We build filling and packing lines for cosmetics makers. Jars still go between machines by hand, and our customers want a self-driving cabinet with a robot arm to move them.

1. We'll build 20 a year. Aim for EUR 45,000 each in materials and outside work.
2. It transports two carriers and handles one at a time, up to 4 kg. A carrier is 226 mm square and 100 high. Underneath are two blind holes, 10.5 wide, 25 deep and 172 apart on its middle line, and four recesses, 11.6 wide and 6 deep, on 210 x 192.
3. Stations hold carriers by those recesses, with 35 mm free below and the side toward the vehicle open. The carrier's centre is 450 mm outside the vehicle's side, its underside 900 to 1,000 above the floor. Allow for parking 10 mm off.
4. Operators also load it by hand: carriers stand 750 to 950 high.
5. It passes 600 mm gates, turns on the spot within 1.2 m and drives at 20 m/min. On our customers' patched floors any one wheel may stand 8 mm above or below the others.
6. It works 3 hours on a charge at 300 W average, and recharges unattended from 230 V without bare contacts. One fitter can change the batteries.
7. At most 320 kg, liftable whole by crane, and pushable when dead.
8. It drives among people: ISO 3691-4 and ISO 10218 apply. Each station has a guard round its working room, which sends a coded optical signal over 1 m only while the room is empty.
9. Halls reach 30 °C. Working surfaces are wiped daily with alcohol.
10. We promise ten years of spares, so we don't resell another maker's arm. Drives and bearings must be bought units that our workshop can change.
11. We have machining, welding and assembly. Suppliers cover moulding, forging, sheet metal, foundry work, extrusion, printing, springs, gears, coating, rubber and circuit boards.

# The design

**Getting under the carrier**

I start at the carrier, because its underside fixes the tool. A gripper on its sides would need room round it at every station. A fork that slides under needs only the free 35 mm, so I take a fork with two pins for the blind holes. The pins are 24 mm high and the plate is 4. With 3 mm of air over the pins, that makes 31.

On the vehicle, each carrier stands on four posts in an open-sided bin. The posts are 33 high, so the lowered fork keeps 2 mm over the bin's feet. The posts leave 196 mm between them; the fork is 188 wide.

Pins and posts are pointed and catch a carrier that is 4 mm off. Parking can be 10 mm off, so a camera under the chassis reads a floor code to 0.2 mm and 0.1 degrees. At the carrier, 725 mm away, that angle is 1.3 mm, which leaves the cones some room for the arm's own error.

The fork plate is laser-cut 7075 aluminium. Strength doesn't settle its thickness: between the lightening holes 52 mm of width is left, and 39 N at 78 mm gives about 22 MPa. Sag does. I estimate 0.7 mm at the carrier's middle, and a 3 mm plate would be (4/3)³ = 2.4 times as limp. Lifting is held to 0.5 m/s, so a sudden stop lets the carrier hop v²/2g = 13 mm, less than the 17 mm straight part of the pins.

**Where the arm stands, and what it holds**

With the arm at one end of the deck, the far bin would be about 500 mm away, close to the full 545 mm reach to the wrist centre. I put the arm between the bins, 255 mm along the vehicle from each. The links are 280 and 265 mm.

The worst load is the arm stretched level with the fork pointing outward: 4 kg at 739 mm is 29 N m at the shoulder. With the arm's own weight I estimate 73. A standard size 25 strain wave unit is rated 67 N m and fails, so the shoulder gets the high-torque series at 87. Its 400 W motor gives 1.27 x 1.5 x 100 x 0.7 = 133 N m through belt and reducer.

The elbow needs an estimated 33 N m of its 40, and its motor gives 55. Roll needs 11.4 and wrist pitch 11.8, both of 16. The flange axis needs 8.4 of 9 if it ever lies level, which is the thinnest margin, too thin for an estimate. A carrier only rests on its pins, so the controller must keep this axis upright while one is on the fork. The waist lifts nothing; its unit is rated 67 N m, and braking is held to that.

A shoulder motor in line with its reducer would reach 38 + 54 + 122 = 214 mm from the arm's middle. Lying inside the link and driving by belt, it stays under a cover at about 105. Shoulder, elbow and wrist are therefore forks: reducer and belt in one ear, a hollow trunnion in a ball bearing in the other, with the cables passing through it. Waist and roll have hollow in-line motors with a cable tube up the middle. Their hard stops are steel pins in polyurethane sleeves meeting steel teeth, sized for 60 degrees a second; the controller holds the last 25 degrees to that speed.

Five links are A356 sand castings. Most have cavities wider than the windows that lead into them, which suits a core and not a cutter. At 20 sets a year a die would never pay. Seats get 2.5 mm of stock and are milled. The small round wrist is turned from 6061 bar. Seven covers are printed in PA12, since moulds for 20 sets would eat the cost aim.

**Six wheels on a patched floor**

Two drive wheels amidships let the vehicle turn on the spot, with four castors round them. Fixed rigidly, six wheels would leave a drive wheel hanging over a dip. Springs would cure that but let the deck lean. On two springs of 120 N/mm at the 396 mm track, the arm's 73 N m tilts the vehicle enough to lower a carrier 750 mm out by nearly 6 mm, about three times the sag that I expect of arm and fork.

So the frame stands on three pivots without springs. Each side has a bogie with a drive wheel and a front castor; a rocker carries the rear castors. The rocker is the tighter limit: 2.85 degrees over 260 mm is 12.9 mm.

Each drive wheel carries about 600 N and each castor about 400. To climb an 8 mm edge, both rear castors together need about 520 N of push, which asks a friction of 0.43 from the drive wheels. The 200 W gearmotors turn 150 mm wheels at 320 degrees a second, or 25 m/min. Their brakes can be released by two pull knobs behind a hatch.

**Frame, power and air**

The frame is welded from 50 x 30 x 4 steel tube between laser-cut plates. A 4 mm wall takes the panels' M4 threads directly; M8 screws get welded-in bosses. The posts' holes for the panels are drilled from templates after welding, so distortion doesn't reach the seams.

The arm stands on a 15 mm aluminium plate of about 16 kg; steel that thick would weigh 45. Four swivel eyes are bolted through it with nuts. Skins are 1.5 mm sheet, cut, folded and rolled, because that needs no tools of its own. The deck and the console's top and wall are stainless for the alcohol; the other skins are powder coated.

Three hours at 300 W is 900 Wh. Two 12 V, 80 Ah lead-acid blocks hold 1,920. Lithium would be lighter, but the mass limit allows lead and the cost aim decides for it. The blocks sit low in a drawer with 430 mm of travel, which brings its back end 7 mm clear of the body. Drawing out about 56 kg moves the centre of mass some 85 mm sideways. The three pivots' triangle reaches 157 x 2,000 / 2,800 = 112 mm there, but an arm stretched over the door adds up to 73 N m / 2,800 N = 26 mm, so it must be parked over the deck first.

The arm peaks at 2,800 W. At 24 V that would be 117 A through turning joints, so an inverter feeds 200 V class servos. Two fans cool the cabinet. At 60 m³/h, 300 W warms the air by 15 K, less what the skin gives off.

For people in its way there is a laser scanner at each end and a safety edge all round. Scanners at the corners would see the flanks too, but would have to stick out or cut into the corner posts. As every station has its guard, the arm's work relies on that: the arm has torque only while a receiver gets the guard's code, and none while driving. Whether the guard also closes off the vehicle's far flank, which the arm can reach, must be asked of the buyer. For a turning vehicle blind flanks won't do.

**Building and servicing it**

The frame is welded, drilled and coated. Running gear goes in from below, then drawer and electrics, console, deck and covers. The arm is built outward from its base, with the in-line drives assembled on the bench. The harness is threaded before the last drive goes into the wrist; arm covers, bins and fork follow. Encoder, brake and rotor of an in-line drive come off from behind without breaking a bond. Each belt slips over its reducer pulley, which has no flanges.

**Checked against the brief**

- **Volume and cost:** nothing needs hard tooling at 20 a year. Not costed, which must be done before release; lead-acid blocks, sand castings, printed covers and folded sheet serve the aim.
- **Carriers:** two bins, met. The 4 kg is within every axis's rating by estimate; to be load tested. With the arm stretched, I expect the carrier's middle to hang 1.8 mm low.
- **Stations:** 450 mm is met on the charging side at heights of 900 to 1,000, with about 590 at full stretch. The other side is out of reach. A drive wheel 8 mm higher than when the station was taught tilts the frame 0.8 degrees, or 10 mm at the carrier, where the fork has 4 to spare. It needs a height sensor, unless the buyer can promise flat floor there. Pick-up after parking 10 mm off is to be tested.
- **Hand loading:** met, 846 mm.
- **Gate, turning, speed:** met, at 500 mm, 1,077 mm with the arm folded lengthwise over the deck, and 25 m/min.
- **Uneven floor:** met for one wheel in steady travel, at 12.9 mm. If both rear castors swing inward as the vehicle reverses, their wheels stand only 184 mm apart. Rubber buffers 110 mm off the rocker's pivot would then stop it at 7.6 mm, short of the 8 asked, so they stand 90 mm off it: with a 5 mm gap, and their outer edge at 100.5 mm, that gives 184 x 5 / 100.5 = 9.2 mm. That moment is still to be tested. Sills above 10 mm need a ramp.
- **Energy:** 3 hours is met on paper; to be tested. Charging is inductive, across a 17 mm gap. The guard receiver passes the pad by only 11 mm, or 1 mm if the vehicle runs 10 mm off line, so it must be moved clear of the corner post behind it and let into the side, and unattended docking is to be tested.
- **Battery change:** from one side, but missed by hand: with a block's top 400 mm above the floor, ISO 11228-1 gives at most 25 x (1 - 0.3 x 0.35) = 22.4 kg, and it weighs 24. A lifting aid must be added.
- **Mass:** I budget 260 kg, but a tally of the pieces gives about 283. Either is under 320; to be weighed.
- **Lifting and pushing:** each eye is rated 400 kg, more than the whole vehicle; the lift is to be tested. Pushing force is to be tested.
- **Standards:** missed when it turns on the spot, where only the safety edge covers the blind flanks; the rest is to be assessed. Two scanners with a 270 degree view, at diagonally opposite corners, must replace the two at the ends; how far they may stick out has to be worked out against the gate, the turning circle and the charging pad, which stands 17 mm off the side, and the corner posts may have to give way.
- **Guard signal:** met by the coded receiver, range 1 m.
- **Heat and wiping:** cabinet temperature in a 30 °C hall, and the paint of arm, fork and bins under alcohol, are to be tested.
- **Spares:** met in part. Drives and bearings are bought units, some ordered with special shafts or sockets, but the three frameless stators are bonded into their cases, the three fork bearings onto their trunnions and the wrist's two belt pulleys onto their shafts, so each pair is changed together, and our workshop must first bond the new one, as it does for a new vehicle. The harness is the part I trust least: it twists up to an estimated 354 degrees a metre against 360 allowed, so its free lengths must be worked out exactly, and it needs an endurance test. Whether the drives' makers will supply them for ten years is still to be asked.

The model that follows still has its scanners at the ends and its guard receiver standing out from the side, and it lacks the height sensor and the lifting aid. Please don't release it for building until that is put right and the cost is worked out.

design.py (build123d, millimetres) builds the pieces and their assembly, and ends with product, the parts list, where each made piece names the folder of its shop programs. Part 1 of 6:

FILE: design.py
"""Mobile manipulator: a self-driving cabinet that carries a six-axis arm, two bins and a tray fork."""

import functools
import math
from bisect import bisect
from collections import defaultdict, namedtuple
from itertools import accumulate

from build123d import *


# ---- Vehicle: x along it, console at -x, battery door at -y
HALF_L, HALF_W, CORNER_R, SKIN, SEAM = 500, 237, 77, 1.5, 1.0
INNER_W = HALF_W - SKIN
DECK_Z, CONSOLE_Z, STEP_X = 810, 710, -323
UPPER_SEAM_Z, UPPER_GAP, SKIRT_SEAM_Z, SKIRT_Z = 622, 4, 182, 30
CHASSIS_Z, CHASSIS_T, CHASSIS_X = 155, 10, 421
MIDDLE_Z, MIDDLE_T, SUPPORT_T = 431, 6, 15
CHASSIS_TOP, MIDDLE_TOP, SUPPORT_Z = CHASSIS_Z + CHASSIS_T, MIDDLE_Z + MIDDLE_T, DECK_Z - SKIN - SUPPORT_T
TUBE_W, TUBE_H, TUBE_T, TUBE_R, BOSS_D = 50, 30, 4, 6, 16  # one frame tube throughout, and its welded bosses
POST_Y = INNER_W - TUBE_H / 2
CORNER_X, DOOR_POST_X, MID_POST_X, REAR_POST_X = 396, 253, 91, 388
FRONT_POST_X = STEP_X + SKIN + TUBE_W / 2
LOWER_ROWS, MIDDLE_ROWS, UPPER_ROWS = (250, 412), (477, 583), (662, 769)  # heights of the panel screws
CORNER_PITCH, REAR_PITCH, FRONT_SCREW_X, SKIRT_SCREWS_X, SILL_SCREW = 12.5, 15, -307, (-218, 0, 218), (218, 206)
EDGE_SCREW_Z, PANEL_HOLE = CHASSIS_Z + CHASSIS_T / 2, 5  # the frame is tapped after welding, so these holes have room enough for an M4 screw
DOOR_X, DOOR_Z, GRIP_X, GRIP_Z, GRIP_SIZE, CATCH_Z = 235, 214, 135, 294, (122, 83), 325
HATCH_AT, HATCH_SIZE, PORT_AT, SENSOR_AT = (294, 533), (82, 72), (-252, 530), (375, 331)
SENSOR_LEAD, SENSOR_SCREWS = 13, 20  # from the guard receiver's middle to its lead, and between its screws
WALL_X, RECESS_Z, TOE_X, TOE_R, TOE_Z, WALL_SCREW_Y = CHASSIS_X + SKIN, 226, 494, 70, 113, 148
STRIP_Z, STRIP_H, BUMPER_Z, BUMPER_H, BUMPER_OUT = 80, 11, 45, 32, 13
SCANNER_Z, SCANNER_PLATE_T = 122, 2
SHELF_Z, SHELF_T, RIB_T, RIB_W = 615, 6, 4, 18
CROSS_SCREW_Y = {SUPPORT_Z: 150, SHELF_Z: 110}  # by the height of the cross tube
RIB_SCREWS = [(-490, -130), (-490, 130), (-345, -226), (-345, 226)]
BIN_SIZE, BIN_T, BIN_FOOT, BINS_AT = (246, 235, 116), 3, 27, [(-163, -47.5), (347, -47.5)]
REST_H, REST_TIP, REST_GRID, REST_Y, BIN_SCREWS = 33, 5, (210, 192), 4, (210, 130)  # the four posts in each bin that carry a carrier
EYES_AT = [(-205, -215), (470, -195), (470, 195), (-20, 215)]  # beside the fork's ways out of the bins
EYE_RING, EYE_WIRE, EYE_FOOT = 45, 10, 25
EYE_THREAD, EYE_BOLT_L, EYE_NECK, EYE_HEAD, EYE_KEY, EYE_PLAY = 10, 30, 13, 16, 6, 0.1
EYE_FOOT_Z, EYE_NECK_Z, EYE_HUB_Z, EYE_HEAD_Z = 2, 7, 10, 12  # the top of each above the deck
EYE_NUT_FLATS, EYE_NUT_H, EYE_NUT_FLANGE, EYE_NUT_EDGE = 15, 10, 21.8, 1.5  # DIN 6923
MONITOR_AT, MONITOR_SIZE, MONITOR_BRACKET_T = (90, -204, 902), (270, 155), 4
PANEL_AT, STOP_AT, TOWER_AT, AERIALS_AT = (-410, -3), (-442, 163), (-370, 163), [(-346, -205), (-346, 205)]
BUTTONS = {"Red button": [(-450, -134), (-450, -184)], "Green button": [(-405, -134), (-360, -134)], "Yellow button": [(-405, -184), (-360, -184)]}
PANEL_HOLES = (135, 170)
STAYS_X, STAY_T = (85, 222, 392), 4  # behind each side skirt
DISPLAY_AT, READER_AT, SWITCH_AT = (0, 759), (-131, 756), (147, 762)  # y and z on the console wall

# ---- Running gear and batteries
WHEEL_D, WHEEL_W, WHEEL_Y = 150, 40, 198
SWING_Y, SWING_T, PIVOT, PIVOT_D, LUG_T, LUG_GAP = 157, 20, (-120, 75), 16, 10, 0.6
CASTOR_X, CASTOR_Y, CASTOR_TRAIL, CASTOR_PLATE, CASTOR_HOLES = 312, 130, 38, (85, 100), (60, 80)
CASTOR_H, SHOE_T, BUFFER_D, BUFFER_H = 128, 12, (25, 21), 10
BUFFER_ARM, ROCKER_ARM = 80, 90  # from a swing arm's pivot to its buffers, and from the rocker's
BATTERY_SIZE, BATTERY_Y, BATTERY_PLAY, TRAY_T, STOP_T = (167, 350, 179), -10, 2, 2, 6
SILL_TOP, SLIDE_X, SHIM_T = CHASSIS_TOP + TUBE_W, 226, 3
RAIL_X = SLIDE_X + SHIM_T  # shims take up what the welded rails stray, 3 either way on each side
SLIDE_H, SLIDE_T, SLIDE_L, SLIDE_Y, SLIDE_Z, SLIDE_TRAVEL, SLIDE_SCREWS = 53, 19, 400, -205, 246, 430, (-170, -60, 60, 170)
TRAY_Z = SILL_TOP + 4

# ---- Charging stand
STAND_X, STAND_Y, STAND_H, STAND_T, ANCHOR_T = 247, (285, 500), 35, 2, 4
STAND_POST, STAND_POST_AT, STAND_TOP = 25, (228, 302), 378
PAD_Y, PAD_Z = 254, (226, 378)

ARM_AT = (92, 105, DECK_Z)
J2_Z, UPPER_L, ELBOW_RISE, FORE_L, FLANGE_L = 305, 280, 10, 265, 70
J1_ZERO, J1_POSE, J2_POSE, J3_POSE = 90, 133, 54, 95
J5_POSE = 180 - J2_POSE - J3_POSE
BASE_H, BASE_R, BASE_BACK, FOOT, FOOT_HOLES, FOOT_PINS = 145, 76, 136, (200, 166, 14), (174, 135), [(-88, 0), (88, 0)]
SHOULDER_Z, SADDLE_Z, SIDE, COVER_Y, COVER_WALL = 149, 242, 70, 101, 2.5
FORE_X, FORE_SIDE, FORE_COVER_Y, SLOT_X, CAP_X, CROTCH_R = 90, 50, 67, 190, -52, 100
CAST_WALL, STOCK, PILOT = 6, 2.5, 3
# Side outlines run round circles (x, z, radius); a negative radius is a hollow.
SHOULDER_RIM = [(0, J2_Z, 61), (-92, 278, -33), (-70, 218, 25), (-70, 176, 25), (38, 159, 8), (104, 250, -56)]
SHOULDER_CROWN = [(0, J2_Z, 41), (-92, 280, -45), (-57, 208, 25), (-57, 192, 25), (26, 164, 6), (112, 250, -80)]
SHOULDER_SIDE = [*SHOULDER_RIM[:3], (-70, 172, 25), (39, 155, 8), SHOULDER_RIM[5]]
UPPER_RIM = [(UPPER_L, 0, 52), (168, -83, 175), (83, 58, 11), (112, 14, 12), (128, -190, -190)]
UPPER_CROWN = [(UPPER_L, 0, 34), (168, -83, 161), (101, 54, 10), (122, 26, 10), (128, -190, -205)]
UPPER_SIDE = [*UPPER_RIM[:2], (20, 160, -105), (0, 0, 53), (108, -80, -80), UPPER_RIM[4]]
FORE_RIM, FORE_CROWN = [(FORE_L, 0, 39.5), (143, 1, 31)], [(FORE_L, 0, 24), (150, 1, 18)]
# Rows of the round links: x, half width, bottom, top, fullness.
ELBOW_ROWS = [(-88, 14, -10, 22, 2.2), (-85, 24, -22, 34, 2.3), (-77, 34, -34, 46, 2.6), (-64, 40.5, -42, 53, 2.9), (-45, 43, -46, 57, 3.2), (0, 44, -47, 58, 3.4),
              (40, 45, -44, 58, 3), (70, 46, -37, 56.5, 2.1), (FORE_X + 6, 46, -36, 56, 2)]
FORE_ROWS = [(FORE_X - 6, 45.5, -45.5, 45.5, 2), (FORE_X + 4, 47, -46, 46, 2.1), (112, 56, -45, 46, 2.9), (135, 64, -43, 46, 3.6), (175, 66, -40, 45, 4.2), (228, 66, -41, 42, 5),
             *((FORE_L + 43 * math.sin(math.radians(a)), 66, -43 * math.cos(math.radians(a)), 43 * math.cos(math.radians(a)), 5) for a in (0, 15, 30, 45, 60, 72, 82))]
WRIST_HALF, WRIST_R, WRIST_BACK, COLLAR_R, COLLAR_Z, FLANGE_R, FLANGE_BOSS = 32, 35, 54, 37.5, (31, 52), 40, 4
BRACKET_W, BRACKET_T, UPRIGHT_T, UPRIGHT_Y, FORK_Z, FORK_W, FORK_T = 140, 10, 20, -56, -154, 188, 4  # from the flange's centre
UPRIGHT_WALL, UPRIGHT_END, PIN_X, PIN_D, PIN_FOOT, PIN_H = 2, 6, 86, 10, 17, 24
CARRIER_SIZE, CARRIER_AT, JAR_D, JAR_PITCH = (226, 226, 100), (0, -194), 42, 52

# ---- Arm joints. A reducer's origin is the middle of its output face; the rest lies toward -z.
Reducer = namedtuple("Reducer", "name ratio od flange pcd screws screw body seat back end bore out_d out_pcd out_screws out_screw in_d in_pcd grams")
SIZE_25 = Reducer("strain wave reducer size 25 with hollow shaft and crossed roller bearing, 100 to 1, 67 N m", 100, 115, 9, 102, 12, 4, 90, 21, 48.5, 54.5, 29, 76, 57, 12, 4, 42, 35.5, (1508, 420, 120))
STRONG_25 = SIZE_25._replace(name="strain wave reducer size 25, high-torque series, with hollow shaft and crossed roller bearing, 100 to 1, 87 N m")
SIZE_20 = Reducer("strain wave reducer size 20 with hollow shaft and crossed roller bearing, 100 to 1, 40 N m", 100, 95, 8, 84, 12, 3, 74, 19, 44.5, 50.5, 21, 62, 46, 8, 4, 34, 27.5, (983, 276, 85))
SIZE_17 = Reducer("strain wave reducer size 17 with hollow shaft and crossed roller bearing, 80 to 1, 22 N m", 80, 84, 7, 74, 12, 3, 64, 20, 48.5, 55.5, 19, 54, 40, 12, 3, 32, 25.5, (715, 200, 85))
FLAT_17 = Reducer("strain wave reducer size 17, flat, with crossed roller bearing, 100 to 1, 16 N m", 100, 70, 5, 63, 8, 3, 56, 22, 22.5, 33, 0, 40, 27, 8, 3, 8, 0, (318, 110, 12))
FLAT_14 = Reducer("strain wave reducer size 14, flat, high-torque series, with crossed roller bearing, 80 to 1, 10 N m", 80, 70, 5, 62, 6, 3, 50, 13, 27, 32, 0, 54, 47, 6, 3, 20, 14, (230, 110, 25))
# Motors in line with their reducer: stator diameter and stack, rotor shaft and its bore, tail bearing, case screws' circle.
Stack = namedtuple("Stack", "reducer od stack shaft bore tail case_pcd watts torque brake grams")
WAIST = Stack(SIZE_25, 60, 20, 28, 22, (25, 37, 7), 78, 400, 1.27, 0.6, (240, 110, 230))
ROLL = Stack(SIZE_17, 44, 14, 18, 14, (17, 26, 5), 57, 100, 0.32, 0.3, (100, 45, 100))
TWIST = Stack(FLAT_14, 32, 14, 7, 0, (6, 13, 5), 43.5, 50, 0.16, 0.16, (55, 25, 60))
CASE_WALL, CASE_FLANGE, SHAFT_FLANGE, WINDING, BRAKE_L, ENCODER_L = 2.5, 3, 4, 4, 12, 6
ROTOR_HUB, BRAKE_SPIGOT, ENCODER_CASE, CASE_FLAT, LEAD_HOLE = 5, 1.5, 8, 1, 5
SHAFT_FLAT, TUBE_WALL, TUBE_SEAT, CLOCK_PIN, ZERO_HOLE = 0.5, 0.5, 5, (3, 8), 4
# Hard stops of the two hollow axes: the pin's shank and tip (diameter, length), the width of the tooth that it meets, the sleeve's wall, the segment's screws.
Stop = namedtuple("Stop", "shank tip tooth sleeve screws")
HARD_STOPS, STOP_PLATE, STOP_FOOT = {WAIST: Stop((20, 18), (9, 4.5), 6, 1, 6), ROLL: Stop((12, 8), (6, 5.5), 10, 1.5, 4)}, 8, 4
# Fork joints: the reducer's output face, the half width of the link between the ears, the ears' inner faces, the far bearing, the trunnion's seat, the zeroing pin's radius.
Fork = namedtuple("Fork", "reducer output half gap side bearing seat zero")
J2 = Fork(STRONG_25, 38, 41, 43, SIDE, (60, 78, 10), 53, 54)
J3 = Fork(SIZE_20, 42, 45, 47.5, SIDE, (50, 65, 7), 56, 47)
J5 = Fork(FLAT_17, 29, WRIST_HALF, 40, FORE_SIDE, (30, 42, 7), 46, 36)
# Belt stages: pitch, width, teeth of belt, reducer pulley and motor pulley, the way to the motor in degrees, the belt's middle plane, the motor.
Servo = namedtuple("Servo", "watts torque frame length pilot pcd screw shaft grams")
Stage = namedtuple("Stage", "pitch width teeth driven driver way y servo plate")
J2_STAGE = Stage(3, 9, 125, 54, 36, -116, 91.8, Servo(400, 1.27, 60, 122, 50, 70, 4, 14, 1650), 4)
J3_STAGE = Stage(3, 9, 135, 44, 36, 163, 91.8, Servo(200, 0.64, 60, 102, 50, 70, 4, 14, 1250), 4)
J5_STAGE = Stage(2, 6, 145, 30, 30, 180, 57.8, Servo(100, 0.32, 40, 86, 30, 46, 3, 8, 600), 2)
J2_PLATE_SCREWS, J3_PLATE_SCREWS, J5_PLATE_SCREWS = [(-11, 172), (-11, 222)], [(188, 18), (188, 66)], [(180, -20), (180, 20)]
BELT_SLOT, WINDOW_ROOM, BEARING_FLOAT = 2.5, 4, 0.5  # a motor plate's travel, the room round a motor in its cast window, and that under a far bearing
SHOULDER_SCREWS, UPPER_SCREWS, FORE_SCREWS = [(28, 168), (34, 240), (-30, 249)], [(100, 45), (222, 64), (226, 17)], [(121, 1), (207, 0)]
SHOULDER_WAY, UPPER_WAY, FORE_WAY = (-15, 200, 56), (150, 44, 56), (153, 5, 48)  # cable windows: x, z, diameter
# P-clips hold the harness on both sides of each joint: the bundle's diameter, where the screw stands, and the way from it to the bundle in degrees.
Clip = namedtuple("Clip", "d at turn")
SHOULDER_CLIPS, HUB_CLIP, UPPER_CLIP = [Clip(12, (-56, 198), -90), Clip(10, (20, 234), 150)], Clip(10, (18, -3), 111), Clip(8, (200, 28), 90)
CAP_CLIP, FORE_CLIP, CLIP_T, CLIP_W, CLIP_LEG, CLIP_TAP, HUB_POST = Clip(7, (26, 33), 225), Clip(8, (190, 2), 90), 1.2, 10, 8, 9, 30

# ---- On top of the forearm: seven air ports, shut by screws, and the capped opening of a signal socket. Pairs of holes stand on both sides of the roll seam.
AIR_PORTS, PORT_PLUGS, SIGNAL_CAP, FORE_TOP = [(120 + 5.5 * k, 6 * (-1) ** k) for k in range(7)], [(158, -20), (158, 20)], (169, 0), 46
SEAM_HOLES_X, SEAM_HOLES_Y, ELBOW_TOP, SCREW_CAP_D = (62, 104), 11, 57, 16

# ---- Screws: coarse pitch, clearance hole, cap head's diameter and height, hexagon key
METRIC = {2.5: (0.45, 2.9, 4.5, 2.5, 2), 3: (0.5, 3.4, 5.5, 3, 2.5), 4: (0.7, 4.5, 7, 4, 3), 5: (0.8, 5.5, 8.5, 5, 4), 6: (1, 6.6, 10, 6, 5), 8: (1.25, 9, 13, 8, 6), 10: (1.5, 11, 16, 10, 8)}
BUTTON_HEAD = {3: (5.7, 1.65, 2), 4: (7.6, 2.2, 2.5), 5: (9.5, 2.75, 3)}
SUNK_HEAD = {3: (6.72, 2), 4: (8.96, 2.5), 8: (17.92, 5)}
LEAD_IN, BOND = 0.5, 0.03  # BOND: play of a seat that takes retaining compound
RACE_GRIP = 0.005  # interference of a j5 seat in a bearing's turning inner ring

WHITE, GREY, BLACK, DARK, ORANGE = "#f4f5f8 paint", "#77777d paint", "#26262a paint", "#3c3d40 paint", "#f59a0c paint"
STEEL, TEMPERED, SHEET, STAINLESS, ALLOY, CAST = "mild steel S235", "alloy steel 42CrMo4", "steel DC01", "stainless steel 304", "aluminium 6061-T6", "aluminium A356"


# ======== Shapes and features that many pieces share
FLIP = Rot(180, 0, 0)
TO_X, TO_BACK, TO_Y, TO_FRONT = Rot(0, 90, 0), Rot(0, -90, 0), Rot(-90, 0, 0), Rot(90, 0, 0)  # turn z to +x, -x, +y, -y
Feature = namedtuple("Feature", "kind d depth place")
PIECES, MAKERS, FEATURES, OPEN = {}, {}, defaultdict(list), []


def piece(**entry):
    """Lists make_<piece>() in the parts list, and keeps its holes for the shop and for the threads of bought units."""
    def listed(make, name=None):
        name = name or make.__name__[5:].replace("_", " ").capitalize()

        @functools.cache
        def once():
            OPEN.append(name)
            shape = make()
            OPEN.pop()
            return shape
        once.piece = name
        PIECES[name], MAKERS[name] = dict(entry) if "bought" in entry else dict(entry, folder=name.lower().replace(" ", "_")), once
        return once
    return listed


def made(material, finish, **more):
    return piece(material=material, finish=finish, **more)


def bought(what, finish, grams, material="steel", **more):
    return piece(bought=what, finish=finish, grams=grams, material=material, **more)


def cut(kind, d, depth, places, tool):
    FEATURES[OPEN[-1]] += [Feature(kind, d, depth, place) for place in places]
    with Locations(*places):
        add(tool, mode=Mode.SUBTRACT)


def turned(profile):
    """A solid of revolution about z from (radius, z) corners."""
    return Solid.revolve(Face(Wire.make_polygon([(r, 0, z) for r, z in profile])), 360, Axis.Z)


def drill(d, depth, places):
    """Plain holes. Each place lies on the face, with its z pointing out of it."""
    cut("drill", d, depth, places, turned([(0, 0), (d / 2, 0), (d / 2, -depth), (0, -depth)]))


def clear(size, depth, places):
    drill(METRIC[size][1], depth, places)


def sink(size, depth, places):
    head, hole = SUNK_HEAD[size][0] / 2, METRIC[size][1] / 2
    cut("sink", size, depth, places, turned([(0, 0), (head, 0), (hole, hole - head), (hole, -depth), (0, -depth)]))


def tap(size, depth, places, through=False):
    """Threads; a blind one in a made piece is drilled three pitches deeper."""
    pitch = METRIC[size][0]
    core, end = (size - pitch) / 2, depth + 3 * pitch
    beyond = [(0, -depth)] if through or "bought" in PIECES[OPEN[-1]] else [(core, -depth), (core, -end), (0, -end - 0.6 * core)]
    cut("tap through" if through else "tap", size, depth, places, turned([(0, 0), (size / 2, 0), (size / 2, -depth), *beyond]))


def ream(d, depth, places, blind=False):
    """H7 holes; a blind one is drilled a little deeper."""
    floor = [(d / 2, -depth - 1), (d / 2 - 0.1, -depth - 1), (d / 2 - 0.1, -depth - 1.6), (0, -depth - 1.6 - 0.3 * d)] if blind else [(d / 2, -depth), (0, -depth)]
    cut("ream", d, depth, places, turned([(0, 0), (d / 2, 0), *floor]))


def zero_holes(places):
    ream(ZERO_HOLE, 4, places, blind=True)


def pocket(d, depth, place):
    cut("pocket", d, depth, [place], turned([(0, 0), (d / 2, 0), (d / 2, -depth), (0, -depth)]))


def seat(d, depth, place):
    """An H7 bore with a lead-in."""
    cut("seat", d, depth, [place], turned([(0, 0), (d / 2 + LEAD_IN, 0), (d / 2, -LEAD_IN), (d / 2, -depth), (0, -depth)]))


def face_off(size, place):
    """Cuts away all that stands above the place, over a rectangle."""
    cut("face", size, 0, [place], Solid.make_box(*size, 30, Plane((-size[0] / 2, -size[1] / 2, 0))))


def flat(size, depth, place):
    """A step that an end mill cuts, running out at both ends of its length."""
    cut("flat", size, depth, [place], Solid.make_box(*size, depth, Plane((-size[0] / 2, -size[1] / 2, -depth))))


def ring(place, pcd, count, start=0):
    return [place * Rot(0, 0, start + 360 * k / count) * Pos(pcd / 2, 0, 0) for k in range(count)]


def grid(place, dx, dy):
    return [place * Pos(x * dx / 2, y * dy / 2, 0) for x in (-1, 1) for y in ((-1, 1) if dy else (0,))]


def level(points, z):
    return [Pos(x, y, z) for x, y in points]


def lifted(places, by):
    return [place * Pos(0, 0, by) for place in places]


def flank(points, y):
    """Places at (x, z) on a side face, which looks toward the sign of y."""
    return [Pos(x, y, z) * (TO_Y if y > 0 else TO_FRONT) for x, z in points]


def block(x, y, z, r=0, mode=Mode.ADD, axis=Axis.Z):
    """A box between limits, with the edges along one axis rounded."""
    u, v, w, plane = (y, z, x, Plane.YZ) if axis == Axis.X else (z, x, y, Plane.ZX) if axis == Axis.Y else (x, y, z, Plane.XY)
    with BuildSketch(plane.offset(min(w))) as sketch:
        with Locations((sum(u) / 2, sum(v) / 2)):
            Rectangle(abs(u[1] - u[0]), abs(v[1] - v[0]))
        if r:
            fillet(vertices(), r)
    extrude(sketch.sketch, amount=abs(w[1] - w[0]), mode=mode)


def about(half, centre=0):
    return centre - half, centre + half


def revolved(profile, place=Pos(), mode=Mode.ADD):
    """Sketches (radius, z) corners, and revolves them about the place's z."""
    with BuildSketch(Plane(place * TO_FRONT)) as sketch:
        with BuildLine():
            Polyline(*profile, close=True)
        make_face()
    revolve(sketch.sketch, Axis(place), mode=mode)


def disc(d, z0, z1, place=Pos(), bore=0, mode=Mode.ADD):
    with BuildSketch(Plane(place).offset(z0)) as sketch:
        Circle(d / 2)
        if bore:
            Circle(bore / 2, mode=Mode.SUBTRACT)
    extrude(sketch.sketch, amount=z1 - z0, mode=mode)


def tangents(circles, inset=0):
    """For each circle of an anticlockwise loop: its centre, its radius, and the outward angles at which the loop meets and leaves it."""
    rounds = [(complex(x, y), r - inset) for x, y, r in circles]
    ways = [math.atan2((b - a).imag, (b - a).real) - math.acos((ra - rb) / abs(b - a)) for (a, ra), (b, rb) in zip(rounds, rounds[1:] + rounds[:1])]
    return [(c, r, start, start + (end - start) % math.tau if r > 0 else start - (start - end) % math.tau) for (c, r), start, end in zip(rounds, ways[-1:] + ways, ways)]


def outline(circles, inset=0, y=0):
    """The loop round those circles in the xz plane."""
    arcs = [[Vector(c.real + r * math.cos(a), y, c.imag + r * math.sin(a)) for a in (start, (start + end) / 2, end)] for c, r, start, end in tangents(circles, inset)]
    return Wire([edge for arc, then in zip(arcs, arcs[1:] + arcs[:1]) for edge in (Edge.make_three_point_arc(*arc), Edge.make_line(arc[2], then[0]))])


def slab(circles, y0, y1, inset=0, taper=0):
    """That loop from y0 to y1, drawn in by taper at y1."""
    if taper:
        return Solid.make_loft([outline(circles, inset, y0), outline(circles, inset + taper, y1)], ruled=True)
    return Solid.extrude(Face(outline(circles, inset, y0)), (0, y1 - y0, 0))


def square(x, z, half, r):
    return [(x + a * (half - r), z + b * (half - r), r) for a, b in ((1, 1), (-1, 1), (-1, -1), (1, -1))]


def bellied(circles, half, belly):
    """A link's body: the loop at both side faces, swelling by belly toward the parting line at y = 0."""
    reach = half + STOCK
    sides = [Solid.make_loft([outline(circles, 0.024 * (y - half) + (belly - 0.024 * half) * ((y / half) ** 3 - 1), way * y) for y in (0, reach / 3, 2 * reach / 3, reach)]) for way in (1, -1)]
    return sides[0].fuse(sides[1])


def dome(rim, crown, y0, y1, inset=0):
    """A cover's body, curving in from its rim at y0 to a flat crown at y1."""
    steps = [(0, 0), (0.3, 0.07), (0.58, 0.26), (0.82, 0.58), (1, 1)]
    return Solid.make_loft([outline([[a + f * (b - a) for a, b in zip(p, q)] for p, q in zip(rim, crown)], inset, y0 + h * (y1 - y0)) for h, f in steps])


def section(x, half, z0, z1, n, draft=0.03):
    """A rounded section across x; both halves lean in from the parting at y = 0."""
    mid, high, edges = (z0 + z1) / 2, (z1 - z0) / 2, []
    for wide in (half, -half):
        lean, turns = min(draft * half, 0.5 * high), [k * math.pi / 400 for k in range(401)]
        rise = [math.sin(t) ** (2 / n) if 0 < k < 400 else 0 for k, t in enumerate(turns)]
        fine = [Vector(x, wide * r, mid + (high - lean * r) * math.copysign(abs(math.cos(t)) ** (2 / n), math.cos(t))) for t, r in zip(turns, rise)]
        run = [0, *accumulate((b - a).length for a, b in zip(fine, fine[1:]))]
        spots = [(bisect(run, s := run[-1] * k / 12) - 1, s) for k in range(1, 12)]
        points = [fine[0], *(fine[i] + (fine[i + 1] - fine[i]) * ((s - run[i]) / (run[i + 1] - run[i])) for i, s in spots), fine[-1]]
        ways = [Vector(0, way * wide, -lean).normalized() * (run[-1] / 12) for way in (1, -1)]
        edges.append(Edge.make_spline(points, ways, parameters=list(range(13)), scale=False))
    return Wire(edges)


def lofted(rows, count=24):
    """A smooth solid through rows, taken at even steps on curves that never overshoot them."""
    steps = [math.hypot(b[0] - a[0], max(abs(v - u) for u, v in zip(a[1:4], b[1:4]))) for a, b in zip(rows, rows[1:])]
    rates = [[(v - u) / h for u, v in zip(a, b)] for a, b, h in zip(rows, rows[1:], steps)]
    slopes = [rates[0], *([2 * p * q / (p + q) if p * q > 0 else 0 for p, q in zip(a, b)] for a, b in zip(rates, rates[1:])), rates[-1]]
    wires = []
    for i in range(count):
        s, k = i * sum(steps) / (count - 1), 0
        while k < len(steps) - 1 and s > steps[k]:
            s, k = s - steps[k], k + 1
        t, h = s / steps[k], steps[k]
        wires.append(section(*((1 + 2 * t) * (1 - t) ** 2 * a + t * (1 - t) ** 2 * h * p + t * t * (3 - 2 * t) * b + t * t * (t - 1) * h * q for a, b, p, q in zip(rows[k], rows[k + 1], slopes[k], slopes[k + 1]))))
    return Solid.make_loft(wires)


def core_print(place, d, z0, z1):
    """A round core along the place's z, with draft."""
    return turned([(0, z0), (d / 2, z0), (d / 2 - 0.035 * (z1 - z0), z1), (0, z1)]).moved(place)


def folded(points, t, r, plane, length):
    """Sheet folded along a line of corners, which is its outer face; the metal lies to the left, r is the inner radius. It runs along the plane's normal."""
    corners = [complex(*p) for p in points]
    ways = [(b - a) / abs(b - a) for a, b in zip(corners, corners[1:])]
    inner = [corners[0] + 1j * t * ways[0], *(c + 1j * t * (u + v) / (1 + (u * v.conjugate()).real) for c, u, v in zip(corners[1:], ways, ways[1:])), corners[-1] + 1j * t * ways[-1]]
    with BuildSketch(plane) as sketch:
        Polygon(*[(c.real, c.imag) for c in corners + inner[::-1]], align=None)
        for c, d, u, v in zip(corners[1:], inner[1:], ways, ways[1:]):
            for at, radius in zip((d, c) if (v / u).imag > 0 else (c, d), (r, r + t)):
                fillet(vertices().sort_by_distance((at.real, at.imag, 0))[0], radius)
    extrude(sketch.sketch, amount=length, dir=plane.z_dir)


def plan(x0, x1, half, r0, r1, z0, z1, mode=Mode.ADD):
    """A plate along x with its two ends' corners rounded."""
    with BuildSketch(Plane.XY.offset(z0)) as sketch:
        with Locations(((x0 + x1) / 2, 0)):
            Rectangle(x1 - x0, 2 * half)
        for end, r in ((0, r0), (-1, r1)):
            if r:
                fillet(vertices().group_by(Axis.X)[end], r)
    extrude(sketch.sketch, amount=z1 - z0, mode=mode)


def key_socket(size, z, depth):
    with BuildSketch(Plane.XY.offset(z)) as sketch:
        RegularPolygon(size / 2, 6, major_radius=False)
    extrude(sketch.sketch, amount=-depth, mode=Mode.SUBTRACT)


def screw(head, size, length):
    """Lists a standard screw, and gives its name. The vehicle shakes, so all are locked; the wheels' and pivots' end screws with adhesive."""
    name = f"{head} screw M{size}x{length}, " + ("thread lock" if (size, length) == (6, 12) else "nylon patch")

    def make_screw():
        with BuildPart() as part:
            disc(size, -length, 0)
            if head == "Cap":
                d, high, key = METRIC[size][2:]
                revolved([(0, 0), (d / 2, 0), (d / 2, 0.9 * high), (d / 2 - 0.1 * high, high), (0, high)])
                key_socket(key, high, 0.55 * high)
            elif head == "Button":
                d, high, key = BUTTON_HEAD[size]
                revolved([(0, 0), (d / 2, 0), (d / 2, 0.2 * high), (0.4 * d, 0.7 * high), (0.25 * d, high), (0, high)])
                key_socket(key, high, 0.6 * high)
            elif head == "Sunk":
                d, key = SUNK_HEAD[size]
                revolved([(0, 0), (d / 2, 0), (0, -d / 2)])
                key_socket(key, 0, 0.4 * size)
            else:
                key_socket(size / 2, 0, 0.4 * length)
        return part.part
    if name not in PIECES:
        piece(bought=dict(Cap="ISO4762", Button="ISO7380", Sunk="ISO10642", Set="ISO4026")[head] + f" M{size}x{length}", finish="zinc steel")(make_screw, name)
    return name


def nut(standard, size, flats, high, collar=0):
    """Lists a standard nut, and gives its name; the collar holds a nylon insert."""
    name = f"{'Lock nut' if collar else 'Nut'} M{size}"

    def make_nut():
        with BuildPart() as part:
            with BuildSketch():
                RegularPolygon(flats / 2, 6, major_radius=False)
            extrude(amount=high)
            if collar:
                revolved([(0, high), (0.47 * flats, high), (0.47 * flats, high + 0.6 * collar), (0.4 * flats, high + collar), (0, high + collar)])
            disc(size, 0, high + collar, mode=Mode.SUBTRACT)
        return part.part
    return piece(bought=f"{standard} M{size}")(make_nut, name).piece


LOCK_NUT, JAM_NUT = {size: nut("ISO10511", size, *sizes) for size, sizes in {4: (7, 3.2, 1.8), 6: (10, 5.2, 1.8)}.items()}, nut("ISO4032", 6, 10, 5.2)

# ======== The arm's links. In the upper arm, elbow and forearm x runs along the link, in the others z; y runs along the fork joints; the drives lie at +y, the cables at -y.
def centres(stage):
    """The distance between a belt's pulleys."""
    run = (stage.teeth - (stage.driven + stage.driver) / 2) * stage.pitch / 4
    return run + math.sqrt(run ** 2 - ((stage.driven - stage.driver) * stage.pitch / math.tau) ** 2 / 2)


def motor_at(stage, x, z):
    return x + centres(stage) * math.cos(math.radians(stage.way)), z + centres(stage) * math.sin(math.radians(stage.way))


J2_MOTOR, J3_MOTOR, J5_MOTOR = motor_at(J2_STAGE, 0, J2_Z), motor_at(J3_STAGE, UPPER_L, 0), motor_at(J5_STAGE, FORE_L, 0)
J1_OUTPUT, J4_OUTPUT, J6_OUTPUT = Pos(0, 0, SHOULDER_Z + PILOT), Pos(FORE_X + PILOT, 0, 0) * TO_X, Pos(0, 0, 57)
SHOULDER_FLOOR, FORE_FLOOR, OUTPUT_WALL = SHOULDER_Z + PILOT + 8, FORE_X + PILOT + 6, 7
HAND_HOLE, HAND_HOLE_D, BACK_WALL = Pos(0, 2.5 - BASE_BACK, 72) * TO_FRONT, 84, 9  # in the base's back, shut by the socket plate
SOCKET_PLATE_T, SOCKET_HOLES = 3, 29.4
SOCKET, DATA_SOCKET = (HAND_HOLE * Pos(0, y, SOCKET_PLATE_T) for y in (-10, 24))
WAIST_SOCKET, EARTH_STUD = (HAND_HOLE * Pos(x, 2, 0) * FLIP * Rot(0, 0, -90) for x in about(28)[::-1])  # on the plate's inner face
PORT_D = {"Saddle plug": 68, "Throat plug": 50}


def trunnion_circle(fork):
    return fork.bearing[1] + 10


def flange_screws(r, place):
    return ring(place, r.pcd, r.screws, 180 / r.screws if r is not FLAT_14 else 0)


def output_screws(r, place):
    return ring(place, r.out_pcd, r.out_screws)


def clock_pin(r, place):
    """The dowel that sets a link on its reducer's output in one way only."""
    return place * Pos(-r.out_pcd / 2 * math.cos(math.pi / r.out_screws), -r.out_pcd / 2 * math.sin(math.pi / r.out_screws), 0)


def stop_pin(r, place, zero=0):
    """Where the stop pin stands under the turning link: opposite the tooth when the axis is at its zero."""
    return place * Rot(0, 0, 180 - zero) * Pos(r.pcd / 2, 0, -PILOT) * FLIP


def machine_hollow_hub(s, output, wall, zero=0):
    """The end of a link that stands on a hollow axis: pilot, screws and dowel for the reducer, seats for the cable tube and the stop pin."""
    r, floor, (shank, deep) = s.reducer, output * FLIP, HARD_STOPS[s].shank
    seat(r.out_d, PILOT, floor * Pos(0, 0, PILOT))
    seat(s.bore - 2 + BOND, TUBE_SEAT, floor)
    drill(s.bore - 2 - 2 * TUBE_WALL, wall, [floor])
    clear(r.out_screw, wall, output_screws(r, floor))
    ream(CLOCK_PIN[0] + BOND, wall, [clock_pin(r, output) * FLIP])
    seat(shank + BOND, deep, stop_pin(r, output, zero))


def ear_cores(fork, at):
    """Cores through both ears of a fork, which leave stock in the bores and dish the ears."""
    r, (drive,), (far,) = fork.reducer, flank([at], 1e-9), flank([at], -1e-9)
    floor, end = fork.output + r.seat - r.flange + STOCK, fork.side + 18
    return [core_print(drive, r.body - 2 * STOCK, 0, floor + 1), core_print(drive, r.od - 2 * STOCK, floor, end),
            core_print(far, fork.bearing[1] - 2 * STOCK, 0, fork.seat + STOCK + 1), core_print(far, trunnion_circle(fork) + 9 - 2 * STOCK, fork.seat + STOCK, end)]


def machine_ears(fork, at, way=(1, 0)):
    """The reducer's seat in one ear of a fork, the trunnion's in the other."""
    r = fork.reducer
    floor = fork.output + r.seat - r.flange
    pocket(r.od + 0.6, fork.side - floor, *flank([at], fork.side))
    seat(r.body, floor - fork.gap + 1, *flank([at], floor))
    tap(r.screw, floor - fork.gap, flange_screws(r, *flank([at], floor)), through=True)
    pocket(trunnion_circle(fork) + 9, fork.side - fork.seat, *flank([at], -fork.side))
    seat(fork.bearing[1] + 1, fork.seat - fork.gap + 1, *flank([at], -fork.seat))
    tap(3, fork.seat - fork.gap, ring(*flank([at], -fork.seat), trunnion_circle(fork), 6), through=True)
    ream(ZERO_HOLE, fork.side - fork.gap, flank([(at[0] + fork.zero * way[0], at[1] + fork.zero * way[1])], -fork.side))  # a pin through it into the link sets the axis's zero


def hub_cores(fork):
    return [core_print(*flank([(0, 0)], -1e-9), fork.bearing[1] - 10, 0, fork.half + 18), core_print(*flank([(0, 0)], 1e-9), 26, 0, fork.half + 18)]


def machine_hub(fork, wall=OUTPUT_WALL, way=(1, 0), proud=0):
    """The end of a link that lies in a fork: pilot and screws for the reducer's output, the bearing's seat opposite."""
    r, (bore, od, wide) = fork.reducer, fork.bearing
    seat(r.out_d, PILOT, *flank([(0, 0)], fork.half))
    clear(r.out_screw, wall + 1, output_screws(r, *flank([(0, 0)], fork.output)))
    ream(CLOCK_PIN[0] + BOND, wall, [clock_pin(r, flank([(0, 0)], fork.output)[0] * FLIP) * FLIP])
    zero_holes(flank([(fork.zero * way[0], fork.zero * way[1])], -fork.half - proud))
    deep = wide + BEARING_FLOAT
    seat(od + 0.01, deep, *flank([(0, 0)], -fork.half))
    pocket(od - 5, fork.half - deep + fork.output - wall, *flank([(0, 0)], deep - fork.half))


def machine_sides(fork, size, centre, cover_screws, plate_screws, stage):
    for y in (fork.side, -fork.side):
        face_off(size, *flank([centre], y))
        tap(3, 6, flank(cover_screws, y))
    tap(stage.servo.screw, 7 if stage.servo.screw > 3 else 6, flank(plate_screws, fork.side))


def motor_core(stage, at, side):
    return slab(square(*at, stage.servo.frame / 2 + WINDOW_ROOM, stage.servo.frame / 10 + 3), side - 14, side + 18, taper=1)


def way_core(way, side):
    return core_print(*flank([way[:2]], -1e-9), way[2], side - 14, side + 18)


def screw_bosses(points, y0, y1):
    return [core_print(place * Pos(0, 0, abs(y1)) * FLIP, 14, 0, abs(y1 - y0)) for place in flank(points, math.copysign(1e-9, y1))]


def drafted_end(x, way):
    """What is cut off a loft beyond x, with draft to both sides of the parting."""
    return Solid.extrude(Face(Wire.make_polygon([(x + way * dx, y, -80) for dx, y in ((0, 0), (-2, 80), (60, 80), (60, -80), (-2, -80))])), (0, 0, 160))


def base_outline(z, inset):
    return (Pos(0, 0, z) * Rot(0, 0, -90) * TO_FRONT) * outline([(0, 0, BASE_R), (BASE_BACK - 14, 14 - BASE_R, 14), (BASE_BACK - 14, BASE_R - 14, 14)], inset)


@functools.cache
def base_casting():
    """Outer body with its stock, and core."""
    high = BASE_H + STOCK
    column = Solid.make_loft([base_outline(0, -2), base_outline(high, 1.5)], ruled=True)
    foot = Solid.make_loft([Face(outline([(a * (FOOT[0] / 2 - 14), b * (FOOT[1] / 2 - 14), 14) for a, b in ((1, 1), (-1, 1), (-1, -1), (1, -1))], inset)).outer_wire().moved(Pos(0, 0, z) * TO_FRONT)
                            for z, inset in ((-STOCK, 0), (FOOT[2], 0.6))], ruled=True)
    skirt = Solid.make_loft([base_outline(-STOCK, -2.1), base_outline(0, -2)], ruled=True)
    room = Solid.make_loft([base_outline(-20, CAST_WALL - 2.5), base_outline(BASE_H - 26, CAST_WALL + 1)], ruled=True)
    loft = Solid.make_loft([base_outline(100, CAST_WALL + 0.6), base_outline(BASE_H - 8, CAST_WALL + 1.5)], ruled=True).split(Plane.XZ.offset(66), Keep.TOP)
    back = Plane((0, BACK_WALL - BASE_BACK, 72), z_dir=(0, 1, -0.02))
    return column.fuse(foot, skirt), room.fuse(loft).split(back, Keep.TOP).fuse(core_print(Pos(), SIZE_25.body - 2 * STOCK, 100, high), core_print(Pos(), SIZE_25.od - 2 * STOCK, J1_OUTPUT.position.Z - SIZE_25.seat + STOCK, high + 16))


@made(CAST, BLACK)
def make_arm_base():
    outer, core = base_casting()
    floor = J1_OUTPUT * Pos(0, 0, -SIZE_25.seat)
    with BuildPart() as part:
        add(outer.cut(core))
        face_off((210, 232), Pos(0, -27, 0) * FLIP)
        clear(8, FOOT[2] + 1, grid(FLIP, *FOOT_HOLES))
        for d, place in zip((6.02, 6.2), level(FOOT_PINS, 0)):  # the first dowel places the arm, the second only clocks it
            ream(d, 8, [place * FLIP], blind=True)
        face_off((160, 220), Pos(0, -30, BASE_H))
        pocket(SIZE_25.od + 0.6, BASE_H - floor.position.Z, Pos(0, 0, BASE_H))
        seat(SIZE_25.body, 14, floor)
        tap(4, 12, flange_screws(SIZE_25, floor), through=True)
        pocket(HAND_HOLE_D + 20, 5, HAND_HOLE * Pos(0, 0, 5))
        pocket(HAND_HOLE_D, BACK_WALL, HAND_HOLE)
        tap(3, BACK_WALL, ring(HAND_HOLE, HAND_HOLE_D + 9, 4, 45), through=True)
        zero_holes([Pos(BASE_R - 1, 0, BASE_H - 8) * TO_X])  # a gauge pinned into this and into the shoulder's side sets the waist's zero
    return part.part


@functools.cache
def shoulder_casting():
    room = [(26, SADDLE_Z - 32, 12), (0, SADDLE_Z - 19, 12), (-76, SADDLE_Z - 22, 14), (-76, SHOULDER_FLOOR + 18, 15), (30, SHOULDER_FLOOR + 11, 8)]
    gap = [(62, 362, 10), (-98, 362, 10), (-98, SADDLE_Z + 10, 10), (6, SADDLE_Z - 40, -40), (64, SADDLE_Z - 20, 8)]
    inside = slab(room, CAST_WALL + 1 - SIDE, SIDE - CAST_WALL - 1).cut(*screw_bosses(SHOULDER_SCREWS[:1] + J2_PLATE_SCREWS, SIDE - 13, SIDE), *screw_bosses(SHOULDER_SCREWS[:1], 13 - SIDE, -SIDE))
    inside -= slab([(x, SHOULDER_FLOOR + 3, 10) for x in about(8)], SIDE, 36, taper=1)  # a boss round the stop pin's shank
    between = slab(gap, 0, J2.gap, taper=1.2).fuse(slab(gap, 0, -J2.gap, taper=1.2))
    return bellied(SHOULDER_SIDE, SIDE, 3), inside.fuse(motor_core(J2_STAGE, J2_MOTOR, SIDE), way_core(SHOULDER_WAY, SIDE)), between.fuse(*ear_cores(J2, (0, J2_Z)))


@made(CAST, GREY)
def make_shoulder():
    outer, *cores = shoulder_casting()
    with BuildPart() as part:
        add(outer.cut(*cores))
        machine_sides(J2, (180, 240), (-16, 256), SHOULDER_SCREWS, J2_PLATE_SCREWS, J2_STAGE)
        machine_ears(J2, (0, J2_Z), (0, 1))
        under = Pos(0, 0, SHOULDER_Z) * FLIP
        face_off((160, 150), under * Pos(-24, 0, 0))
        machine_hollow_hub(WAIST, J1_OUTPUT, 12, J1_ZERO)
        zero_holes(flank([(0, SHOULDER_Z + 9)], -SIDE))
        tap(4, CAST_WALL + 1, flank([SHOULDER_CLIPS[0].at], -SIDE), through=True)
        tap(4, CLIP_TAP, flank([SHOULDER_CLIPS[1].at], -SIDE))
        pocket(PORT_D["Saddle plug"], SADDLE_Z + 2 - SHOULDER_FLOOR, Pos(0, 0, SADDLE_Z + 2))
    return part.part


UPPER_BELLY = 7
UPPER_GATE = (UPPER_RIM[1][0], 0, UPPER_RIM[1][1] + UPPER_RIM[1][2] + UPPER_BELLY)


@functools.cache
def upper_arm_casting():
    waist = [turned([(0, J2.half + STOCK), (78, J2.half + STOCK), (82, J2.half + 5), (89, SIDE + 4), (0, SIDE + 4)]).moved(turn) for turn in (TO_Y, TO_FRONT)]
    belly = [(163, 70, 14), (118, 64, 11), (118, 21, 12), (164, 16, 14)]
    throat = [(0, 0, 51), (112, -82, -86), (130, 25, 18), (130, 59, 22), (22, 160, -108)]
    gap = [(UPPER_L, 0, CROTCH_R - 3), (UPPER_L - 30, 60, 58)]
    bypass = [(120, 50, 9), (99, 46, 9), (97, 26, 9), (120, 26, 9)]  # the cables' way round the motor
    inside = slab(belly, CAST_WALL + 1 - SIDE, SIDE - CAST_WALL - 1).fuse(slab(throat, -28, 28), slab(bypass, -56, 0), motor_core(J3_STAGE, J3_MOTOR, SIDE), way_core(UPPER_WAY, SIDE), *hub_cores(J2))
    sand = [(UPPER_L + 64, 106, 8), (170, 106, 8), (170, -68, 8), (UPPER_L + 64, -68, 8)]
    scoop = [(200, -10, 14), (166, -22, 9), (200, -40, 9)]  # room for the folded forearm
    between = slab(gap, 0, J3.gap, taper=1.2).intersect(slab(sand, 0, SIDE, taper=2)).solid().fuse(slab(scoop, 0, J3.gap, taper=1.2))
    between = between.fuse(between.mirror(Plane.XZ))
    return bellied(UPPER_SIDE, SIDE, UPPER_BELLY).cut(*waist), inside, between.fuse(*ear_cores(J3, (UPPER_L, 0)))


@made(CAST, GREY)
def make_upper_arm():
    outer, *cores = upper_arm_casting()
    with BuildPart() as part:
        add(outer.cut(*cores))
        machine_sides(J3, (290, 170), (200, 22), UPPER_SCREWS, J3_PLATE_SCREWS, J3_STAGE)
        machine_ears(J3, (UPPER_L, 0))
        for y in (J2.half, -J2.half):
            pocket(164, 6.5, *flank([(0, 0)], y + math.copysign(6.5, y)))
        machine_hub(J2)
        tap(4, OUTPUT_WALL, flank([HUB_CLIP.at], J2.output), through=True)
        tap(4, CLIP_TAP, flank([UPPER_CLIP.at], -SIDE))
        face_off((40, 48), Pos(UPPER_GATE) * Pos(0, 0, -0.5))  # where the gate is milled off
    return part.part

@functools.cache
def elbow_skin():
    return lofted(ELBOW_ROWS)


def on_cap_face(y, z):
    return Pos(CAP_X, y, z) * TO_BACK


CAP_SCREWS, BULKHEAD_SCREWS, BULKHEAD_T = [on_cap_face(0, z) for z in (-34, 45)], [on_cap_face(y, -21) for y in about(27)], 2


@functools.cache
def elbow_casting():
    axis = Pos(0, 0, ELBOW_RISE) * TO_X
    ends = [drafted_end(FORE_X + 3, 1), drafted_end(CAP_X - 4, -1)]
    bosses = [turned([(0, 20), (44, 20), (40, J3.half + STOCK), (0, J3.half + STOCK)]).moved(turn) for turn in (TO_Y, TO_FRONT)]
    room = lofted([(-44, 32, -38, 49, 3), (0, 32.5, -40, 51, 3.4), (36, 32.5, -37, 51, 3), (58, 31, -26, 46, 2.2)], 6)
    through = turned([(0, CAP_X - 22), (29, CAP_X - 22), (30, CAP_X), (30, -40), (0, -40)]).moved(Pos(0, 0, 5.5) * TO_X), core_print(axis, SIZE_17.body - 2 * STOCK, 50, FORE_X + 22)
    return elbow_skin().cut(*ends).fuse(*bosses), room.fuse(*through, *hub_cores(J3))


@made(CAST, WHITE)
def make_elbow():
    outer, core = elbow_casting()
    floor = Pos(0, 0, ELBOW_RISE) * J4_OUTPUT * Pos(0, 0, -SIZE_17.seat)
    with BuildPart() as part:
        add(outer.cut(core))
        for y in (J3.half, -J3.half):
            pocket(86, STOCK + 1, *flank([(0, 0)], y + math.copysign(STOCK + 1, y)))
        machine_hub(J3, proud=1)
        face_off((100, 100), Pos(FORE_X - 1, 0, ELBOW_RISE) * TO_X)
        pocket(SIZE_17.od + 0.6, FORE_X - 1 - floor.position.X, Pos(FORE_X - 1, 0, ELBOW_RISE) * TO_X)
        seat(SIZE_17.body, 36, floor)
        tap(3, 6, flange_screws(SIZE_17, floor))
        face_off((110, 96), Pos(CAP_X, 0, 5) * TO_BACK)
        tap(3, 5, CAP_SCREWS)
        tap(3, 6.5, BULKHEAD_SCREWS)
        tap(4, 8, [on_cap_face(*CAP_CLIP.at)], through=True)
        zero_holes([Pos(SEAM_HOLES_X[0], y, ELBOW_TOP) for y in about(SEAM_HOLES_Y)])
    return part.part


@functools.cache
def forearm_casting():
    ends = [drafted_end(FORE_X - 4, -1), *(Solid.make_box(300, 30, 120, Plane((60, y, -60))) for y in (FORE_SIDE + STOCK, -FORE_SIDE - STOCK - 30))]
    room = lofted([(FORE_FLOOR + STOCK, 36, -37, 37, 2.2), (125, 39, -36, 39, 3.4), (160, 43, -34, 39, 4), (SLOT_X - 7, 42, -33, 38, 4)], 6)
    inside = room.cut(*screw_bosses(J5_PLATE_SCREWS, FORE_SIDE - 11, FORE_SIDE + 3)).fuse(motor_core(J5_STAGE, J5_MOTOR, FORE_SIDE), way_core(FORE_WAY, FORE_SIDE))
    slot = [(SLOT_X + J5.gap, 0, J5.gap), (FORE_L + 70, -J5.gap + 2, 2), (FORE_L + 70, J5.gap - 2, 2)]
    sand = [(FORE_L + 46, 48, 9), (SLOT_X, 48, 9), (SLOT_X, -48, 9), (FORE_L + 46, -48, 9)]
    between = slab(sand, 0, 45, taper=1.2).fuse(slab(sand, 0, -45, taper=1.2)).intersect(slab(slot, -70, 70).moved(TO_FRONT)).solid()
    return lofted(FORE_ROWS, 30).cut(*ends), inside, between.fuse(*ear_cores(J5, (FORE_L, 0)))


@made(CAST, WHITE)
def make_forearm():
    outer, *cores = forearm_casting()
    with BuildPart() as part:
        add(outer.cut(*cores))
        machine_sides(J5, (220, 100), (204, 0), FORE_SCREWS, J5_PLATE_SCREWS, J5_STAGE)
        machine_ears(J5, (FORE_L, 0))
        tap(4, CLIP_TAP, flank([FORE_CLIP.at], -FORE_SIDE))
        back = Pos(FORE_X, 0, 0) * TO_BACK
        face_off((100, 100), back)
        machine_hollow_hub(ROLL, J4_OUTPUT, 10)
        tap(5, 9, level(AIR_PORTS + PORT_PLUGS, FORE_TOP), through=True)
        drill(14, 9, level([SIGNAL_CAP], FORE_TOP))
        zero_holes([Pos(SEAM_HOLES_X[1], y, FORE_TOP) for y in about(SEAM_HOLES_Y)])  # with the elbow's pair, they take the gauge that sets the roll axis's zero
        pocket(PORT_D["Throat plug"], SLOT_X + 12 - FORE_FLOOR, Pos(SLOT_X + 12, 0, 0) * TO_X)
    return part.part


def wrist_profile():
    """Outside and inside, from the back to the flange."""
    back = [(WRIST_R - 20 + 20 * math.sin(math.radians(a)), 20 - WRIST_BACK - 20 * math.cos(math.radians(a))) for a in (0, 45, 90)]
    floor = J6_OUTPUT.position.Z - FLAT_14.seat
    return back, [(WRIST_R, COLLAR_Z[0] - 3), (COLLAR_R, COLLAR_Z[0]), (COLLAR_R, COLLAR_Z[1]), (FLAT_14.od / 2 + 0.3, COLLAR_Z[1]), (FLAT_14.od / 2 + 0.3, floor), (FLAT_14.body / 2 + LEAD_IN, floor),
                  (FLAT_14.body / 2, floor - LEAD_IN), (FLAT_14.body / 2, 22), (24, 22), (24, 9 - WRIST_BACK), (19, 4 - WRIST_BACK), (0, 4 - WRIST_BACK)]


@made(ALLOY, WHITE)
def make_wrist():
    back, front = wrist_profile()
    with BuildPart() as part:
        with BuildSketch(Plane.XZ):
            with BuildLine():
                ThreePointArc(*back)
                Polyline(back[2], *front, (0, -WRIST_BACK), back[0])
            make_face()
        revolve(axis=Axis.Z)
        for y in (WRIST_HALF, -WRIST_HALF):
            pocket(60, 7, *flank([(0, 0)], y + math.copysign(7, y)))
        machine_hub(J5, 4, (0, 1), COLLAR_R - WRIST_HALF)
        tap(3, 6, flange_screws(FLAT_14, J6_OUTPUT * Pos(0, 0, -FLAT_14.seat)))
    return part.part


def side_cover(rim, crown, side, top, screws, way, wall=COVER_WALL, facets=()):
    """A printed cover on the +y or -y face, with a tube round each screw."""
    y0, y1 = way * side, way * top
    with BuildPart() as part:
        skin, room = dome(rim, crown, y0, y1), dome(rim, crown, y0 - way, y1 - way * wall, wall + 0.4)
        for x, z, along, up in facets:
            plane = Plane((x, y1, z), z_dir=(along, way, up))
            skin, room = skin.split(plane, Keep.BOTTOM), room.split(plane.offset(-wall), Keep.BOTTOM)
        add(skin.cut(room.cut(*[turned([(0, -2), (5.2, -2), (5.2, 40), (0, 40)]).moved(place) for place in flank(screws, y0)])))
        for place in flank(screws, y0):
            disc(3.6, -1, 6, place, mode=Mode.SUBTRACT)
            disc(6.6, 5, 40, place, mode=Mode.SUBTRACT)
    return part.part


# A crease rises from the lower front corner of the shoulder's covers, over a chamfered foot. Each facet is a point on the crown and its slopes.
SHOULDER_RIDGE, SHOULDER_FACETS = 4, [(0, 199, -0.058, -0.055), (0, 199, 0.032, 0.03), (-20, 184, 0, -0.45)]


@made("PA12", WHITE)
def make_shoulder_belt_cover():
    return side_cover(SHOULDER_RIM, SHOULDER_CROWN, SIDE, COVER_Y + SHOULDER_RIDGE, SHOULDER_SCREWS, 1, facets=SHOULDER_FACETS)


@made("PA12", WHITE)
def make_shoulder_cable_cover():
    return side_cover(SHOULDER_RIM, SHOULDER_CROWN, SIDE, COVER_Y + SHOULDER_RIDGE, SHOULDER_SCREWS, -1, facets=SHOULDER_FACETS)


@made("PA12", WHITE)
def make_upper_belt_cover():
    return side_cover(UPPER_RIM, UPPER_CROWN, SIDE, COVER_Y, UPPER_SCREWS, 1)


@made("PA12", WHITE)
def make_upper_cable_cover():
    return side_cover(UPPER_RIM, UPPER_CROWN, SIDE, COVER_Y, UPPER_SCREWS, -1)


@made("PA12", WHITE)
def make_forearm_belt_cover():
    return side_cover(FORE_RIM, FORE_CROWN, FORE_SIDE, FORE_COVER_Y, FORE_SCREWS, 1, 2)


@made("PA12", WHITE)
def make_forearm_cable_cover():
    return side_cover(FORE_RIM, FORE_CROWN, FORE_SIDE, FORE_COVER_Y, FORE_SCREWS, -1, 2)


@made("PA12", WHITE)
def make_elbow_cap():
    room = lofted([(x + COVER_WALL + 0.5, half - 3, z0 + 3, z1 - 3, n) for x, half, z0, z1, n in ELBOW_ROWS[:5]], 10)
    with BuildPart() as part:
        add(elbow_skin().split(Plane.YZ.offset(CAP_X), Keep.BOTTOM).cut(room.cut(*[turned([(0, -2), (5.2, -2), (5.2, 40), (0, 40)]).moved(place) for place in CAP_SCREWS])))
        for place in CAP_SCREWS:
            disc(3.6, -1, 7, place, mode=Mode.SUBTRACT)
            disc(6.6, 6, 40, place, mode=Mode.SUBTRACT)
    return part.part


ARM = Pos(*ARM_AT)
SHOULDER = ARM * Rot(0, 0, J1_POSE)
UPPER = SHOULDER * Pos(0, 0, J2_Z) * Rot(0, J2_POSE - 90, 0)
ELBOW = UPPER * Pos(UPPER_L, 0, 0) * Rot(0, J3_POSE, 0)
FORE = ELBOW * Pos(0, 0, ELBOW_RISE)
WRIST = FORE * Pos(FORE_L, 0, 0) * Rot(0, J5_POSE + 90, 0)
TOOL = Pos((WRIST * Pos(0, 0, FLANGE_L)).position)
FLANGE = TOOL * FLIP * Pos(0, 0, -FLANGE_L)


# ======== Inside the joints
def has_flat(d, deep, z0, z1, mode=Mode.ADD):
    """A shaft, or its hole, with a flat toward +x."""
    add(turned([(0, z0), (d / 2, z0), (d / 2, z1), (0, z1)]).cut(Solid.make_box(9, 2 * d, z1 - z0, Plane((d / 2 - deep, -d, z0)))), mode=mode)


PLUG_PITCH, PLUG_NOSE, PLUG_BODY, SOCKET_BLOCK, SOCKET_LUGS, SOCKET_LUG_T = 11, (8, 6, 4), (14, 9, 8), (16, 22, 5), 25, 2
PLUG_KEYS = {"Motor plug": 1, "Encoder plug": -1}  # the side on which each lies in its pair, and on which its key is


def plug_nose(key, play=0, mode=Mode.ADD, place=Pos()):
    long, wide = PLUG_NOSE[0] / 2 + play, PLUG_NOSE[1] / 2 + play
    corners = [(-long, -wide), (long, -wide), (long, wide - 2), (long - 2, wide), (-long, wide)]
    add(Solid.extrude(Face(Wire.make_polygon([(x, key * y, 0) for x, y in corners])), (0, 0, -PLUG_NOSE[2] - play)).moved(place), mode=mode)
